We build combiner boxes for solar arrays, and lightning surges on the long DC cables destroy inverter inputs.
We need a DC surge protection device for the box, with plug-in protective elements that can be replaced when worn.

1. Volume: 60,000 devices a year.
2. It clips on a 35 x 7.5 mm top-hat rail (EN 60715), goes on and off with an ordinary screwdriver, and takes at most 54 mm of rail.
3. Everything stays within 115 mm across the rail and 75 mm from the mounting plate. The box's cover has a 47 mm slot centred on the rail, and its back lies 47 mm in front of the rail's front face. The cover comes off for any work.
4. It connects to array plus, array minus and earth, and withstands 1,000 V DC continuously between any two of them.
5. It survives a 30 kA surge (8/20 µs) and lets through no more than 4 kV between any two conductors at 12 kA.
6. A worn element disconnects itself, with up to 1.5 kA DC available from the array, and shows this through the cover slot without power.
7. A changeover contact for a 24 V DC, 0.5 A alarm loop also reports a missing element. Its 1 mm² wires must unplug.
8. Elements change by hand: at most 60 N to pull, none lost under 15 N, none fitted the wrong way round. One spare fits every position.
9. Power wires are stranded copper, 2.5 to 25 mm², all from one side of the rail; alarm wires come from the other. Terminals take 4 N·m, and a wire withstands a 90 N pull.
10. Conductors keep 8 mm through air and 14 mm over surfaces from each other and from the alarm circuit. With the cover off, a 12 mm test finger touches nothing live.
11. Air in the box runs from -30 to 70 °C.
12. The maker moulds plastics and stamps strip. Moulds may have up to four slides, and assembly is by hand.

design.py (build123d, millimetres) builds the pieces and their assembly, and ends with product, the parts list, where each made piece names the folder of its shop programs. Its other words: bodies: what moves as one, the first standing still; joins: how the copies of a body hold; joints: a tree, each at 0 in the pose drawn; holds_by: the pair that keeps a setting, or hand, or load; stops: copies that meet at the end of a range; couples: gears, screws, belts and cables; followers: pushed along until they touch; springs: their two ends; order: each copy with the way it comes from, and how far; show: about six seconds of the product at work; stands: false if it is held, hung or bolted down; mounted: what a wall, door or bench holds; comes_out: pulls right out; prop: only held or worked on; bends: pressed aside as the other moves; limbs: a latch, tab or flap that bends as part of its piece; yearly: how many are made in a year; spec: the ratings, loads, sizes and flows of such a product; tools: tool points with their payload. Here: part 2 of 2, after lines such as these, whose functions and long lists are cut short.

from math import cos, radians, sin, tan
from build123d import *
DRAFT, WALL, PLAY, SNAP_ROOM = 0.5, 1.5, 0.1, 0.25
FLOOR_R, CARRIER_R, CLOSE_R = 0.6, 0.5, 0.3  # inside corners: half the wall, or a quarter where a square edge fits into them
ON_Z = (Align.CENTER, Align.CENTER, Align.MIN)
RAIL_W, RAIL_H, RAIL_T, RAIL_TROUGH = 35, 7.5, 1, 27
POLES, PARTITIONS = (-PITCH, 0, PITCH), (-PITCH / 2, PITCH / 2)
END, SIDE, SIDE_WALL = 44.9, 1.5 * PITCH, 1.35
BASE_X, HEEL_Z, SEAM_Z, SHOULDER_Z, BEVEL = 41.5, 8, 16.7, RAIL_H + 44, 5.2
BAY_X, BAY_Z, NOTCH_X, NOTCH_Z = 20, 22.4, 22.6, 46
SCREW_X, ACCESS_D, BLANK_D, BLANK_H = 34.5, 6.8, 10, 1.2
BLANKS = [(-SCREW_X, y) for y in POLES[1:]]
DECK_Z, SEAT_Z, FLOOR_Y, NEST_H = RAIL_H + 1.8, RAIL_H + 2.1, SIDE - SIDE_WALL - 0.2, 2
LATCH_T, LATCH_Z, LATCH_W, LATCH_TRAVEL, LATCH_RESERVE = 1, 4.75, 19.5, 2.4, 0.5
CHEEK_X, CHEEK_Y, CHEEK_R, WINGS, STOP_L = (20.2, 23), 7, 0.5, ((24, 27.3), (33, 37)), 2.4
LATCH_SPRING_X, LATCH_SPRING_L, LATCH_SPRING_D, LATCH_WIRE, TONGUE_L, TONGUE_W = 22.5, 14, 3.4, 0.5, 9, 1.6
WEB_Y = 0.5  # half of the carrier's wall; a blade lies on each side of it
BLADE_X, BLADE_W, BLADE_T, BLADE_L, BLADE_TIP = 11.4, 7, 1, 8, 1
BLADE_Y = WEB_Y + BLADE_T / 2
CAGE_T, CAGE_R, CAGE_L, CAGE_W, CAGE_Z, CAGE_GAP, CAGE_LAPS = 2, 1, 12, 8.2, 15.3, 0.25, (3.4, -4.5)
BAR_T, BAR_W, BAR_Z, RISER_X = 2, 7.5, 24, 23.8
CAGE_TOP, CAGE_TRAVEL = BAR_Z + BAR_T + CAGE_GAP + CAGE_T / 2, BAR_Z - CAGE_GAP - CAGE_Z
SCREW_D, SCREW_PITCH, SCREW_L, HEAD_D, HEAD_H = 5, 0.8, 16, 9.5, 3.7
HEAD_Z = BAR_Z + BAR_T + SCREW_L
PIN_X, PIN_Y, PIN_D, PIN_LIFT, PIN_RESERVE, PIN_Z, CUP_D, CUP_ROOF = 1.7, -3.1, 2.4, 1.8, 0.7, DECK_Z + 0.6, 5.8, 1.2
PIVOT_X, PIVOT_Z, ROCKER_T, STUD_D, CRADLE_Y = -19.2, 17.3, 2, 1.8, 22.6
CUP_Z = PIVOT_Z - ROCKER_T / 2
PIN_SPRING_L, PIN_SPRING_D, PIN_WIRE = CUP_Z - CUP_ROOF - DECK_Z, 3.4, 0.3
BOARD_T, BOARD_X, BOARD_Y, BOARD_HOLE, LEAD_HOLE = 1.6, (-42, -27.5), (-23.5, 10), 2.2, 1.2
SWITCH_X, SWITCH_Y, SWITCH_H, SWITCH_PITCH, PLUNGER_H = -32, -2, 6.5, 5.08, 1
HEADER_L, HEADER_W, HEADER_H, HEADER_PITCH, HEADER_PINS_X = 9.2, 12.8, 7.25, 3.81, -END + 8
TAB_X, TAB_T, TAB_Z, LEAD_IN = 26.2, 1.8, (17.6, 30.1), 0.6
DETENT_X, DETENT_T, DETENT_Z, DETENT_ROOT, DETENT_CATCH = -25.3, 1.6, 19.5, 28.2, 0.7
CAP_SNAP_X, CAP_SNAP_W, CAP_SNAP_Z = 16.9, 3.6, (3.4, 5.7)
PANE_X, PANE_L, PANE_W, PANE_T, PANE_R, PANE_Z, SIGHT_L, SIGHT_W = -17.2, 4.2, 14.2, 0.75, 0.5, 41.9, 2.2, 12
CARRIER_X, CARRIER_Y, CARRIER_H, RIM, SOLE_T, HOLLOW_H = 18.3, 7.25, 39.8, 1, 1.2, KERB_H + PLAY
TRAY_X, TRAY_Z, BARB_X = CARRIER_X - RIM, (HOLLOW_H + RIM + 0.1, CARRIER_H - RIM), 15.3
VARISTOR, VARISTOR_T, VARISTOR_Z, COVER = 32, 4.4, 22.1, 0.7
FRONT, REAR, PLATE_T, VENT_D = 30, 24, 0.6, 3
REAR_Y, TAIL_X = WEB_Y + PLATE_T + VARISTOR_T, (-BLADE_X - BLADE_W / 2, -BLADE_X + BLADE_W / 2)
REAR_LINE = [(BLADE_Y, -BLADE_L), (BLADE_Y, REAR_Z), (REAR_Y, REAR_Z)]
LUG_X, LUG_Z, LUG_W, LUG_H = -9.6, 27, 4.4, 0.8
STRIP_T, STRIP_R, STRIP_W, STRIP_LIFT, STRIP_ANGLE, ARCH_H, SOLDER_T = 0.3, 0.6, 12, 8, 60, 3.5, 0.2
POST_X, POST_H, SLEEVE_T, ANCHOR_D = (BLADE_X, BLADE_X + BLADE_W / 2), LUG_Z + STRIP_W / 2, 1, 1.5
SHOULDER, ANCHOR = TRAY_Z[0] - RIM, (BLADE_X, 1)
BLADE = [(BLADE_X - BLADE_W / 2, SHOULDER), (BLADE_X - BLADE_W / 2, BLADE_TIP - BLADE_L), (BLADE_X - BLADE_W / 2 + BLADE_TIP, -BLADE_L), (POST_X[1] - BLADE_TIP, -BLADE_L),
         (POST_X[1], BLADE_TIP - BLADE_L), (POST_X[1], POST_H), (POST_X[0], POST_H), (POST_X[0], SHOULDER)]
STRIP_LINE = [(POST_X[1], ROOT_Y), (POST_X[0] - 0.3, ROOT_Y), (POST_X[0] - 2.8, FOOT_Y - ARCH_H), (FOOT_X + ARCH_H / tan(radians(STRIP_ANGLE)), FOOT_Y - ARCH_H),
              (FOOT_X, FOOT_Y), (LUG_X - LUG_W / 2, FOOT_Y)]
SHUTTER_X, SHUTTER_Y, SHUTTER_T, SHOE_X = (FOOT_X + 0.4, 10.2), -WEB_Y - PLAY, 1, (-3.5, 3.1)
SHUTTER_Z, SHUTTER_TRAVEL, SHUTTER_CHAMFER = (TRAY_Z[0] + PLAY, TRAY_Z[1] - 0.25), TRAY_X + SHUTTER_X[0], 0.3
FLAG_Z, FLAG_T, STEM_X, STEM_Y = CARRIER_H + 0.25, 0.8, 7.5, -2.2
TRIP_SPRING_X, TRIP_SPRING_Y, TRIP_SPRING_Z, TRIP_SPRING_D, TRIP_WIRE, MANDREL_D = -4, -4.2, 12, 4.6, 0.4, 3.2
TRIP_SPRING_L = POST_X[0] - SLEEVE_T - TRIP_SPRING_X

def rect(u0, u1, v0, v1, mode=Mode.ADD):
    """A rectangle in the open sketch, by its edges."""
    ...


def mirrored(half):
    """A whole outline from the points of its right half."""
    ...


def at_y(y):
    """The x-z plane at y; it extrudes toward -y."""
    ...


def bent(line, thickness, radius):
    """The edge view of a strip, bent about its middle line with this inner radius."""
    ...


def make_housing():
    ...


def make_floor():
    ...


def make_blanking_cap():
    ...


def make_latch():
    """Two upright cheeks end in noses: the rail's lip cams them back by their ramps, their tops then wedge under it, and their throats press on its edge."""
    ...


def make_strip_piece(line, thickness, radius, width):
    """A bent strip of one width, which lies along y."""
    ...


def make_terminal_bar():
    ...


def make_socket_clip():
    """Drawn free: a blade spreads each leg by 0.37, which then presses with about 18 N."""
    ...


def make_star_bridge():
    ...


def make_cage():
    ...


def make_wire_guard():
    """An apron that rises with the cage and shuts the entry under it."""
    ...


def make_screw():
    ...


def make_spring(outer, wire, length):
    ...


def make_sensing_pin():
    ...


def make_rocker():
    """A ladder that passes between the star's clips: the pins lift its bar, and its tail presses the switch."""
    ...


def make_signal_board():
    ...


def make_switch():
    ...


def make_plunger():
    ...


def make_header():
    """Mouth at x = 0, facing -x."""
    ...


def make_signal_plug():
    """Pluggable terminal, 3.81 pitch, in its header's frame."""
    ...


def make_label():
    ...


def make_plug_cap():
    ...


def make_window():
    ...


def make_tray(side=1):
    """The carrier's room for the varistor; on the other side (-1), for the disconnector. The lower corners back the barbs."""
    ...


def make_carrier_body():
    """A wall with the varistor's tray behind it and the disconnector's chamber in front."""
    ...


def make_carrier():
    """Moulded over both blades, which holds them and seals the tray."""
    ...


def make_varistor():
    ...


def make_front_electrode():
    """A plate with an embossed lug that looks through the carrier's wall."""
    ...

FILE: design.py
def make_blade():
    """The line blade: a tongue, a hole that anchors it in the carrier, and a post for the strip."""
    with BuildPart() as blade:
        with BuildSketch(at_y(-WEB_Y)):
            Polygon(*BLADE)
            with Locations(ANCHOR):
                Circle(ANCHOR_D / 2, mode=Mode.SUBTRACT)
        extrude(amount=BLADE_T)
    return blade.part


def make_rear_blade():
    """The star point's blade, whose foot reaches under the varistor to the rear electrode."""
    with BuildPart() as blade:
        with BuildSketch(Plane.YZ.offset(-BLADE_X)):
            add(bent(REAR_LINE, BLADE_T, BLADE_T))
        extrude(amount=BLADE_W / 2, both=True)
        chamfer(blade.edges().group_by(Axis.Z)[0].filter_by(Axis.Y), BLADE_TIP)
    return blade.part


def rear_outline():
    with BuildSketch() as outline:
        with Locations((0, VARISTOR_Z)):
            Rectangle(REAR, REAR)
        rect(*TAIL_X, TRAY_Z[0] + PLAY, VARISTOR_Z - REAR / 4)
        fillet(outline.vertices(), PLATE_T / 2)
    return outline.sketch


def make_rear_electrode():
    with BuildPart() as electrode:
        with BuildSketch(at_y(REAR_Y)):
            add(rear_outline())
        extrude(amount=-PLATE_T)
    return electrode.part


def make_resin():
    with BuildPart() as resin:
        add(make_tray())
        split(bisect_by=at_y(REAR_Y + PLATE_T + COVER))
        with BuildSketch(at_y(WEB_Y)), Locations((0, VARISTOR_Z)):
            RectangleRounded(FRONT, FRONT, 2)
        extrude(amount=-PLATE_T, mode=Mode.SUBTRACT)
        add([make_carrier_body(), make_varistor(), make_rear_blade(), make_rear_electrode()], mode=Mode.SUBTRACT)
    return resin.part


def make_disconnect_strip():
    with BuildPart() as strip:
        with BuildSketch(Plane.XY.offset(LUG_Z)):
            add(bent(STRIP_LINE, STRIP_T, STRIP_R))
        extrude(amount=STRIP_W / 2, both=True)
    return strip.part


def make_solder():
    with BuildPart() as solder:
        with BuildSketch(at_y(WEB_Y - LUG_H)), Locations((LUG_X, LUG_Z)):
            RectangleRounded(LUG_W, STRIP_W, 0.5)
        extrude(amount=SOLDER_T)
    return solder.part


def make_shutter():
    """An arc shutter with the red flag on top and, below, the shoe that holds the sensing pin down."""
    (edge, back), (sole, top), (toe, heel), bore = SHUTTER_X, SHUTTER_Z, SHOE_X, TRIP_SPRING_D / 2 + 0.2
    flag_x, notch = PANE_X - SIGHT_L / 2 + SHUTTER_TRAVEL + 0.1, (edge + TRAY_X - BARB_X + 0.3, CAP_SNAP_Z[1] + CARRIER_R)
    with BuildPart() as shutter:
        with BuildSketch(at_y(SHUTTER_Y)):
            Polygon((edge + CARRIER_R, top), (edge, top - CARRIER_R), (edge, notch[1]), notch, (notch[0], sole), (back, sole), (back, top))
            rect(TRIP_SPRING_X, back, TRIP_SPRING_Z - MANDREL_D / 2 - 0.2, TRIP_SPRING_Z + MANDREL_D / 2 + 0.2, Mode.SUBTRACT)
        extrude(amount=SHUTTER_T)
        # The bevel that bears on the strip's foot
        with BuildSketch(Plane.XY.offset(LUG_Z)):
            Polygon((edge, SHUTTER_Y - 0.4), (edge + 1 / tan(radians(STRIP_ANGLE)), SHUTTER_Y - 1.4), (edge, SHUTTER_Y - 1.4))
        extrude(amount=STRIP_W / 2 + 0.5, both=True, mode=Mode.SUBTRACT)
        # Shoe with its ramp, the spring's channel and mandrel, and the flange that shuts the stem's slot
        with BuildSketch(at_y(SHUTTER_Y)):
            Polygon((toe, sole), (heel, sole), (heel + 2, sole + 2), (heel + 2, sole + 2.6), (heel, sole + 2.6), (heel - 1.3, sole + 1.3), (toe, sole + 1.3))
            rect(TRIP_SPRING_X - 1.3, back, TRIP_SPRING_Z - bore - 1.1, TRIP_SPRING_Z + bore + 1.1)
            rect(TRIP_SPRING_X, back, TRIP_SPRING_Z - bore, TRIP_SPRING_Z + bore, Mode.SUBTRACT)
        extrude(amount=CARRIER_Y + SHUTTER_Y + PLAY, taper=DRAFT)
        with Locations(Pos(TRIP_SPRING_X - 0.5, TRIP_SPRING_Y, TRIP_SPRING_Z) * Rot(0, 90, 0)):
            Cylinder(MANDREL_D / 2, TRIP_SPRING_L - 0.5, align=ON_Z)
        with BuildSketch(at_y(SHUTTER_Y)):
            rect(edge + CARRIER_R, back, top - 1.3, top)
        extrude(amount=CARRIER_Y + SHUTTER_Y - PLAY, taper=DRAFT)
        # The plate's back clears the chamber's round corners
        chamfer(shutter.faces().sort_by(Axis.Y)[-1].outer_wire().edges(), SHUTTER_CHAMFER)
        # The flag on its arm and stem
        with BuildSketch(at_y(STEM_Y)):
            rect(STEM_X, back - 0.1, top - 0.5, FLAG_Z + FLAG_T)
            rect(flag_x, STEM_X, FLAG_Z, FLAG_Z + FLAG_T)
        extrude(amount=2.9)
        with BuildSketch(Plane.XY.offset(FLAG_Z)):
            rect(flag_x, flag_x + PANE_L, STEM_Y - 2.9, 2.9 - STEM_Y)
        extrude(amount=FLAG_T)
    return shutter.part


def make_rail():
    line = mirrored([(RAIL_W / 2, RAIL_H - RAIL_T / 2), ((RAIL_TROUGH - RAIL_T) / 2, RAIL_H - RAIL_T / 2), ((RAIL_TROUGH - RAIL_T) / 2, RAIL_T / 2)])
    return make_strip_piece(line, RAIL_T, 0.8, 2 * SIDE)


if __name__ == "__main__":
    poles = [Pos(0, y) for y in POLES]
    plugs = [Pos(0, y, BAY_Z) for y in POLES]
    along_x = Rot(0, 90, 0)
    clip = make_socket_clip()
    assembly = Compound(children=[
        Location() * make_housing(),  # Housing-1
        Location() * make_floor(),  # Floor-1
        Location() * make_rail(),  # Rail-1
        *[Pos(x, y, SHOULDER_Z) for x, y in BLANKS] * make_blanking_cap(),  # Blanking cap
        Pos(0, 0, LATCH_Z) * make_latch(),  # Rail latch-1
        Pos(LATCH_SPRING_X, 0, LATCH_Z) * along_x * make_spring(LATCH_SPRING_D, LATCH_WIRE, LATCH_SPRING_L),  # Latch spring-1
        *poles * make_terminal_bar(),  # Terminal bar
        Pos(-BLADE_X, 0, SEAT_Z) * make_star_bridge(),  # Star bridge-1
        *[Pos(side * BLADE_X, y - side * BLADE_Y, SEAT_Z + BAR_T) * Rot(0, 0, 90) for side in (1, -1) for y in POLES] * clip,  # Socket clip
        *[Pos(SCREW_X, y) for y in POLES] * make_cage(),  # Cage
        *poles * make_wire_guard(),  # Wire guard
        *[Pos(SCREW_X, y, HEAD_Z) for y in POLES] * make_screw(),  # Terminal screw
        *[Pos(PIN_X, y + PIN_Y, PIN_Z) for y in POLES] * make_sensing_pin(),  # Sensing pin
        *[Pos(PIN_X, y + PIN_Y, DECK_Z) for y in POLES] * make_spring(PIN_SPRING_D, PIN_WIRE, PIN_SPRING_L),  # Pin spring
        Pos(PIVOT_X, 0, PIVOT_Z) * make_rocker(),  # Signal rocker-1
        Pos(0, 0, DECK_Z - BOARD_T) * make_signal_board(),  # Signal board-1
        Pos(SWITCH_X, 0, DECK_Z) * make_switch(),  # Microswitch-1
        Pos(SWITCH_X, 0, DECK_Z + SWITCH_H - 2) * make_plunger(),  # Switch plunger-1
        Pos(-END, POLES[0], DECK_Z) * make_header(),  # Signal header-1
        Pos(-END, POLES[0], DECK_Z) * make_signal_plug(),  # Signal plug-1
        *plugs * make_plug_cap(),  # Plug cap
        *plugs * make_label(),  # Label
        *[plug * Pos(PANE_X, 0, PANE_Z) for plug in plugs] * make_window(),  # Window
        *plugs * make_carrier(),  # Carrier
        *plugs * make_varistor(),  # Varistor
        *plugs * make_front_electrode(),  # Front electrode
        *plugs * make_rear_electrode(),  # Rear electrode
        *plugs * make_resin(),  # Resin
        *plugs * make_blade(),  # Blade
        *plugs * make_rear_blade(),  # Rear blade
        *plugs * make_disconnect_strip(),  # Disconnect strip
        *plugs * make_solder(),  # Thermal solder
        *plugs * make_shutter(),  # Shutter
        *[plug * Pos(TRIP_SPRING_X, TRIP_SPRING_Y, TRIP_SPRING_Z) * along_x for plug in plugs] * make_spring(TRIP_SPRING_D, TRIP_WIRE, TRIP_SPRING_L),  # Trip spring
    ])

N = (1, 2, 3)
X, Y, Z, DOWN = [1, 0, 0], [0, 1, 0], [0, 0, 1], [0, 0, -1]
FRONTWARD, LEFT = [0, -1, 0], [-1, 0, 0]
BLACK, TIN, ZINC = "#1b1c1c plastic", "tin", "zinc steel"
SWITCH, CONNECTOR = "microswitch changeover 12.8 x 5.8, 30 V DC 1 A, 0.7 N", "pluggable terminal 3.81, 3 poles, header and plug, 160 V 8 A"
PLUG_PIECES = ("Plug cap", "Label", "Window", "Carrier", "Varistor", "Front electrode", "Rear electrode", "Resin", "Blade", "Rear blade", "Disconnect strip", "Thermal solder", "Trip spring")
ROCKER_ANGLE = 5.4


def made(name, material, finish, **more):
    return {name: {"folder": name.lower().replace(" ", "_"), "material": material, "finish": finish, **more}}


def put(copy, way, travel, **more):
    return {"put": [copy] if isinstance(copy, str) else copy, "from": way, "travel": travel, **more}


def plug_steps(n):
    return [
        {"group": f"stack {n}", "steps": [{"put": [f"Varistor-{n}"]}, put(f"Front electrode-{n}", FRONTWARD, 10), put(f"Rear electrode-{n}", Y, 15)]},
        {"group": f"trip {n}", "steps": [{"put": [f"Shutter-{n}"]}, put(f"Trip spring-{n}", X, 20)]},
        {"group": f"cap {n}", "steps": [{"put": [f"Plug cap-{n}"]}, put(f"Window-{n}", Z, 8), put(f"Label-{n}", Z, 8)]},
        # The carrier is moulded over the blades; a fixture holds the shutter back until the thermal joint has cooled
        {"group": f"plug {n}", "steps": [
            {"put": [f"Blade-{n}", f"Rear blade-{n}"]}, put(f"Carrier-{n}", Z, 45), put(f"@stack {n}", Y, 20), {"put": [f"Resin-{n}"], "in_place": "poured"},
            put(f"@trip {n}", FRONTWARD, 20), put(f"Thermal solder-{n}", FRONTWARD, 15), put(f"Disconnect strip-{n}", FRONTWARD, 20), put(f"@cap {n}", Z, 45)]},
    ]


def terminal_steps(n):
    return [
        {"group": f"cage {n}", "steps": [{"put": [f"Cage-{n}"]}, put(f"Wire guard-{n}", DOWN, 10)]},
        {"group": f"terminal {n}", "steps": [{"put": [f"Terminal bar-{n}"]}, put(f"Socket clip-{n}", Z, 25), put(f"@cage {n}", X, 20), put(f"Terminal screw-{n}", Z, 10)]},
    ]


product = {
    "name": "DC photovoltaic surge protection device, pluggable, for DIN rail",
    "yearly": 60000,
    "pieces": {
        **made("Housing", "PA6 V0", BLACK),
        **made("Floor", "PBT-GF30 V0", BLACK),
        **made("Blanking cap", "PA6 V0", BLACK),
        **made("Rail latch", "steel DC01", ZINC),
        **made("Latch spring", "stainless steel 304", "stainless steel"),
        **made("Terminal bar", "copper ETP", TIN),
        **made("Star bridge", "copper ETP", TIN),
        **made("Socket clip", "phosphor bronze", TIN, flexible=True),
        **made("Cage", "steel DC01", ZINC, threads=[{"male": False, "d": SCREW_D, "pitch": SCREW_PITCH, "from": [0, 0, CAGE_TOP - CAGE_T / 2], "to": [0, 0, CAGE_TOP + 1.5 * CAGE_T]}]),
        **made("Wire guard", "steel DC01", ZINC),
        **made("Sensing pin", "PA6 V0", BLACK),
        **made("Pin spring", "stainless steel 304", "stainless steel"),
        **made("Signal rocker", "PBT-GF30 V0", "grey plastic"),
        **made("Signal board", "FR4", "green"),
        **made("Plug cap", "PA6 V0", BLACK),
        **made("Label", "polyester film", "white plastic", flexible=True),
        **made("Window", "PC V0", "clear grey"),
        **made("Carrier", "PBT-GF30 V0", "#3a3b3c plastic"),
        **made("Front electrode", "copper ETP", TIN),
        **made("Rear electrode", "copper ETP", TIN),
        **made("Resin", "cast epoxy", "#e6e0d0 plastic"),
        **made("Blade", "copper ETP", TIN),
        **made("Rear blade", "copper ETP", TIN),
        **made("Disconnect strip", "phosphor bronze", TIN, flexible=True),
        **made("Shutter", "PBT-GF30 V0", "#d0201a plastic"),
        **made("Trip spring", "stainless steel 304", "stainless steel"),
        "Rail": {"bought": "DIN rail 35 x 7.5, EN 60715", "material": "steel DC01", "finish": ZINC, "grams": 18, "prop": True},
        "Terminal screw": {"bought": "ISO7045 M5x16 10.9", "finish": ZINC},
        "Varistor": {"bought": "varistor disc 32 x 32 x 4.4, silvered faces, 585 V DC, 40 kA 8/20 us, 0.01 W", "material": "ceramic ZnO varistor", "finish": "grey", "grams": 25},
        "Thermal solder": {"bought": "solder preform Sn42Bi58, 138 C, 12 x 4.4 x 0.2", "material": "tin", "finish": TIN, "grams": 0.09},  # tin-bismuth
        "Microswitch": {"bought": SWITCH, "material": "PBT-GF30 V0", "finish": BLACK, "grams": 0.5},
        "Switch plunger": {"bought": SWITCH, "material": "PBT-GF30 V0", "finish": "white plastic", "grams": 0.02},
        "Signal header": {"bought": CONNECTOR, "material": "PA6 V0", "finish": "#6fae45 plastic", "grams": 0.9},
        "Signal plug": {"bought": CONNECTOR, "material": "PA6 V0", "finish": "#6fae45 plastic", "grams": 2.2},
    },
    "bodies": {
        "base": ["Housing-1", "Floor-1"], "latch": ["Rail latch-1"], "rocker": ["Signal rocker-1"], "plunger": ["Switch plunger-1"], "signal plug": ["Signal plug-1"],
        **{f"plug {n}": [f"{piece}-{n}" for piece in PLUG_PIECES] for n in N},
        **{f"cage {n}": [f"Cage-{n}", f"Wire guard-{n}"] for n in N},
        **{f"{body} {n}": [f"{piece}-{n}"] for body, piece in (("shutter", "Shutter"), ("pin", "Sensing pin"), ("screw", "Terminal screw")) for n in N},
    },
    "joins": [
        ["Floor-1", "Housing-1", "snap"], ["Blanking cap-1", "Housing-1", "snap"], ["Blanking cap-2", "Housing-1", "snap"],
        # The board lies on two loose pegs of the floor, under a rib of the housing
        ["Microswitch-1", "Signal board-1", "solder"], ["Signal header-1", "Signal board-1", "solder"],
        # Guards are spot welded, and clips laser welded through their open ends; all solder but the thermal joint's is tin-silver, which melts at 221 C.
        # A bead of adhesive round the lug holds the front electrode and seals its window against the resin
        *[[f"Socket clip-{n}", f"Terminal bar-{n}", "weld"] for n in N], *[[f"Socket clip-{n + 3}", "Star bridge-1", "weld"] for n in N],
        *[[f"{a}-{n}", f"{b}-{n}", how] for n in N for a, b, how in (
            ("Carrier", "Plug cap", "snap"), ("Window", "Plug cap", "glue"), ("Label", "Plug cap", "glue"), ("Front electrode", "Varistor", "solder"),
            ("Rear electrode", "Varistor", "solder"), ("Resin", "Carrier", "glue"), ("Resin", "Varistor", "glue"), ("Disconnect strip", "Blade", "solder"),
            ("Thermal solder", "Disconnect strip", "solder"), ("Thermal solder", "Front electrode", "solder"), ("Front electrode", "Carrier", "glue"),
            ("Carrier", "Blade", "overmould"), ("Carrier", "Rear blade", "overmould"), ("Rear electrode", "Rear blade", "solder"), ("Wire guard", "Cage", "weld"))],
    ],
    "joints": [
        {"name": "latch", "type": "slide", "on": "base", "moves": "latch", "at": [WINGS[1][0], 0, LATCH_Z], "axis": X, "range": [0, LATCH_TRAVEL]},
        {"name": "rocker", "type": "hinge", "on": "base", "moves": "rocker", "at": [PIVOT_X, 0, PIVOT_Z], "axis": FRONTWARD, "range": [0, ROCKER_ANGLE]},
        {"name": "plunger", "type": "slide", "on": "base", "moves": "plunger", "at": [SWITCH_X, 0, DECK_Z + SWITCH_H], "axis": DOWN, "range": [0, PLUNGER_H]},
        {"name": "signal plug", "type": "slide", "on": "base", "moves": "signal plug", "at": [-END, POLES[0], DECK_Z + HEADER_H / 2], "axis": LEFT, "range": [0, 10], "comes_out": True,
         "holds_by": ["Signal header-1", "Signal plug-1"]},
        *[joint for n, y in zip(N, POLES) for joint in (
            {"name": f"plug {n}", "type": "slide", "on": "base", "moves": f"plug {n}", "at": [0, y, BAY_Z], "axis": Z, "range": [0, 42], "comes_out": True,
             "holds_by": [f"Socket clip-{n}", f"Blade-{n}"]},
            {"name": f"shutter {n}", "type": "slide", "on": f"plug {n}", "moves": f"shutter {n}", "at": [0, y - 1, BAY_Z + TRIP_SPRING_Z], "axis": LEFT,
             "range": [0, SHUTTER_TRAVEL], "holds_by": [f"Disconnect strip-{n}", f"Shutter-{n}"]},
            {"name": f"pin {n}", "type": "slide", "on": "base", "moves": f"pin {n}", "at": [PIN_X, y + PIN_Y, CUP_Z], "axis": Z, "range": [0, PIN_LIFT]},
            {"name": f"screw {n}", "type": "hinge", "on": "base", "moves": f"screw {n}", "at": [SCREW_X, y, HEAD_Z], "axis": DOWN, "range": [0, CAGE_TRAVEL / SCREW_PITCH * 360]},
            {"name": f"cage {n}", "type": "slide", "on": "base", "moves": f"cage {n}", "at": [SCREW_X, y, CAGE_TOP], "axis": Z, "range": [0, CAGE_TRAVEL]})],
    ],
    # Once the varistor's heat has melted the thermal solder, the strip springs off the lug and the shutter runs in under it
    "bends": [[f"Disconnect strip-{n}", f"Shutter-{n}"] for n in N],
    "limbs": [{"name": f"detent {n}", "of": f"Plug cap-{n}", "box": [[-TAB_X - 1, -TAB_T, TAB_Z[0] - 1], [DETENT_X + DETENT_T + 0.5, TAB_T, DETENT_ROOT - 0.6]],
               "at": [DETENT_X + DETENT_T / 2, y, BAY_Z + DETENT_ROOT], "axis": FRONTWARD, "range": [0, 5]} for n, y in zip(N, POLES)],
    "stops": [
        {"joint": "latch", "at": 0, "between": ["Rail latch-1", "Rail-1"]}, {"joint": "latch", "at": LATCH_TRAVEL, "between": ["Rail latch-1", "Floor-1"]},
        {"joint": "rocker", "at": ROCKER_ANGLE, "between": ["Signal rocker-1", "Microswitch-1"]},
        {"joint": "signal plug", "at": 0, "between": ["Signal plug-1", "Signal header-1"]},
        # The bottomed switch stops rocker and pins, so the pins' springs take up its tolerance
        *[stop for n in N for stop in (
            {"joint": f"plug {n}", "at": 0, "between": [f"Plug cap-{n}", "Housing-1"]},
            {"joint": f"shutter {n}", "at": SHUTTER_TRAVEL, "between": [f"Shutter-{n}", f"Carrier-{n}"]},
            {"joint": f"pin {n}", "at": PIN_LIFT, "between": [f"Sensing pin-{n}", "Signal rocker-1"]},
            {"joint": f"cage {n}", "at": 0, "between": [f"Cage-{n}", f"Terminal bar-{n}"]},
            {"joint": f"cage {n}", "at": CAGE_TRAVEL, "between": [f"Cage-{n}", f"Terminal bar-{n}"]})],
    ],
    "couples": [{"follows": f"cage {n}", "drive": f"screw {n}", "ratio": SCREW_PITCH / 360, "between": [f"Cage-{n}", f"Terminal screw-{n}"]} for n in N],
    "followers": [
        *[{"joint": f"pin {n}", "between": [f"Sensing pin-{n}", f"Shutter-{n}"], "toward": 1} for n in N],
        *[{"joint": f"detent {n}", "between": [f"detent {n}", "Housing-1"], "toward": -1} for n in N],
        {"joint": "rocker", "between": ["Signal rocker-1", *[f"Sensing pin-{n}" for n in N]], "toward": -1},
        {"joint": "plunger", "between": ["Switch plunger-1", "Signal rocker-1"], "toward": -1},
    ],
    "springs": [
        {"copy": "Latch spring-1", "from": ["latch", [LATCH_SPRING_X, 0, LATCH_Z]], "to": ["base", [LATCH_SPRING_X + LATCH_SPRING_L, 0, LATCH_Z]]},
        *[{"copy": f"Pin spring-{n}", "from": ["base", [PIN_X, y + PIN_Y, DECK_Z]], "to": [f"pin {n}", [PIN_X, y + PIN_Y, CUP_Z - CUP_ROOF]]} for n, y in zip(N, POLES)],
        *[{"copy": f"Trip spring-{n}", "from": [f"shutter {n}", [TRIP_SPRING_X, y + TRIP_SPRING_Y, BAY_Z + TRIP_SPRING_Z]],
           "to": [f"plug {n}", [TRIP_SPRING_X + TRIP_SPRING_L, y + TRIP_SPRING_Y, BAY_Z + TRIP_SPRING_Z]]} for n, y in zip(N, POLES)],
    ],
    "order": [
        *[step for n in N for step in plug_steps(n) + terminal_steps(n)],
        {"group": "star", "steps": [{"put": ["Star bridge-1"]}, put([f"Socket clip-{n + 3}" for n in N], Z, 12)]},
        {"group": "signal", "steps": [{"put": ["Signal board-1"]}, put(["Microswitch-1", "Switch plunger-1"], Z, 10), put(["Signal header-1", "Signal plug-1"], Z, 10)]},
        {"group": "latch", "steps": [{"put": ["Rail latch-1"]}, {"put": ["Latch spring-1"], "path": [[TONGUE_L + 0.3, 0, 0], [0, 0, 8]]}]},
        {"put": ["Floor-1"]},
        {"put": ["@latch"], "path": [[-30.5, 0, 0], [0, 0, -10]]},  # a pin in the loop holds it in until the housing's pegs do
        put("@signal", Z, 20), put("@star", Z, 20), *[put(f"@terminal {n}", Z, 25) for n in N],
        put([f"Pin spring-{n}" for n in N], Z, 20), put([f"Sensing pin-{n}" for n in N], Z, 20), put("Signal rocker-1", Z, 20),
        put("Housing-1", Z, 50), put(["Blanking cap-1", "Blanking cap-2"], Z, 10),
        *[put(f"@plug {n}", Z, 45) for n in N],
        put("Rail-1", FRONTWARD, 60),  # in use the foot is hooked over one lip and swung down until the latch snaps
    ],
    "show": [
        {"move": {f"screw {n}": 3600 for n in N}, "seconds": 1.2},
        {"move": {"shutter 1": SHUTTER_TRAVEL}, "seconds": 1.2},
        {"move": {"plug 1": 42}, "seconds": 1.4}, {"move": {"shutter 1": 0}, "seconds": 0.2}, {"move": {"plug 1": 0}, "seconds": 1.2},
        {"move": {"latch": LATCH_TRAVEL}, "seconds": 0.4}, {"move": {"latch": 0}, "seconds": 0.3},
    ],
    "stands": False,
    "mounted": ["Rail-1"],
    # As with any screw terminal, earthed metal keeps 8 mm from the wire entries and screwdriver holes
    "spec": {"volts": 1170, "hz": 0, "ka": 2, "watts_lost": 0.03, "ip": 20, "celsius": [-40, 80], "size": [102, 53.4, 66],
             "mates": [["Floor-1", "DIN foot", [0, 0, RAIL_H], Z]],
             "loads": [{"joint": "screw 1", "newton_metres": 4.5}, {"on": "Terminal bar-2", "newtons": 100, "way": X, "at": [SCREW_X, 0, BAR_Z]}],
             "swap": {"pull": Z, "grip": "Plug cap-1", "live": False, "tools": False}},
}
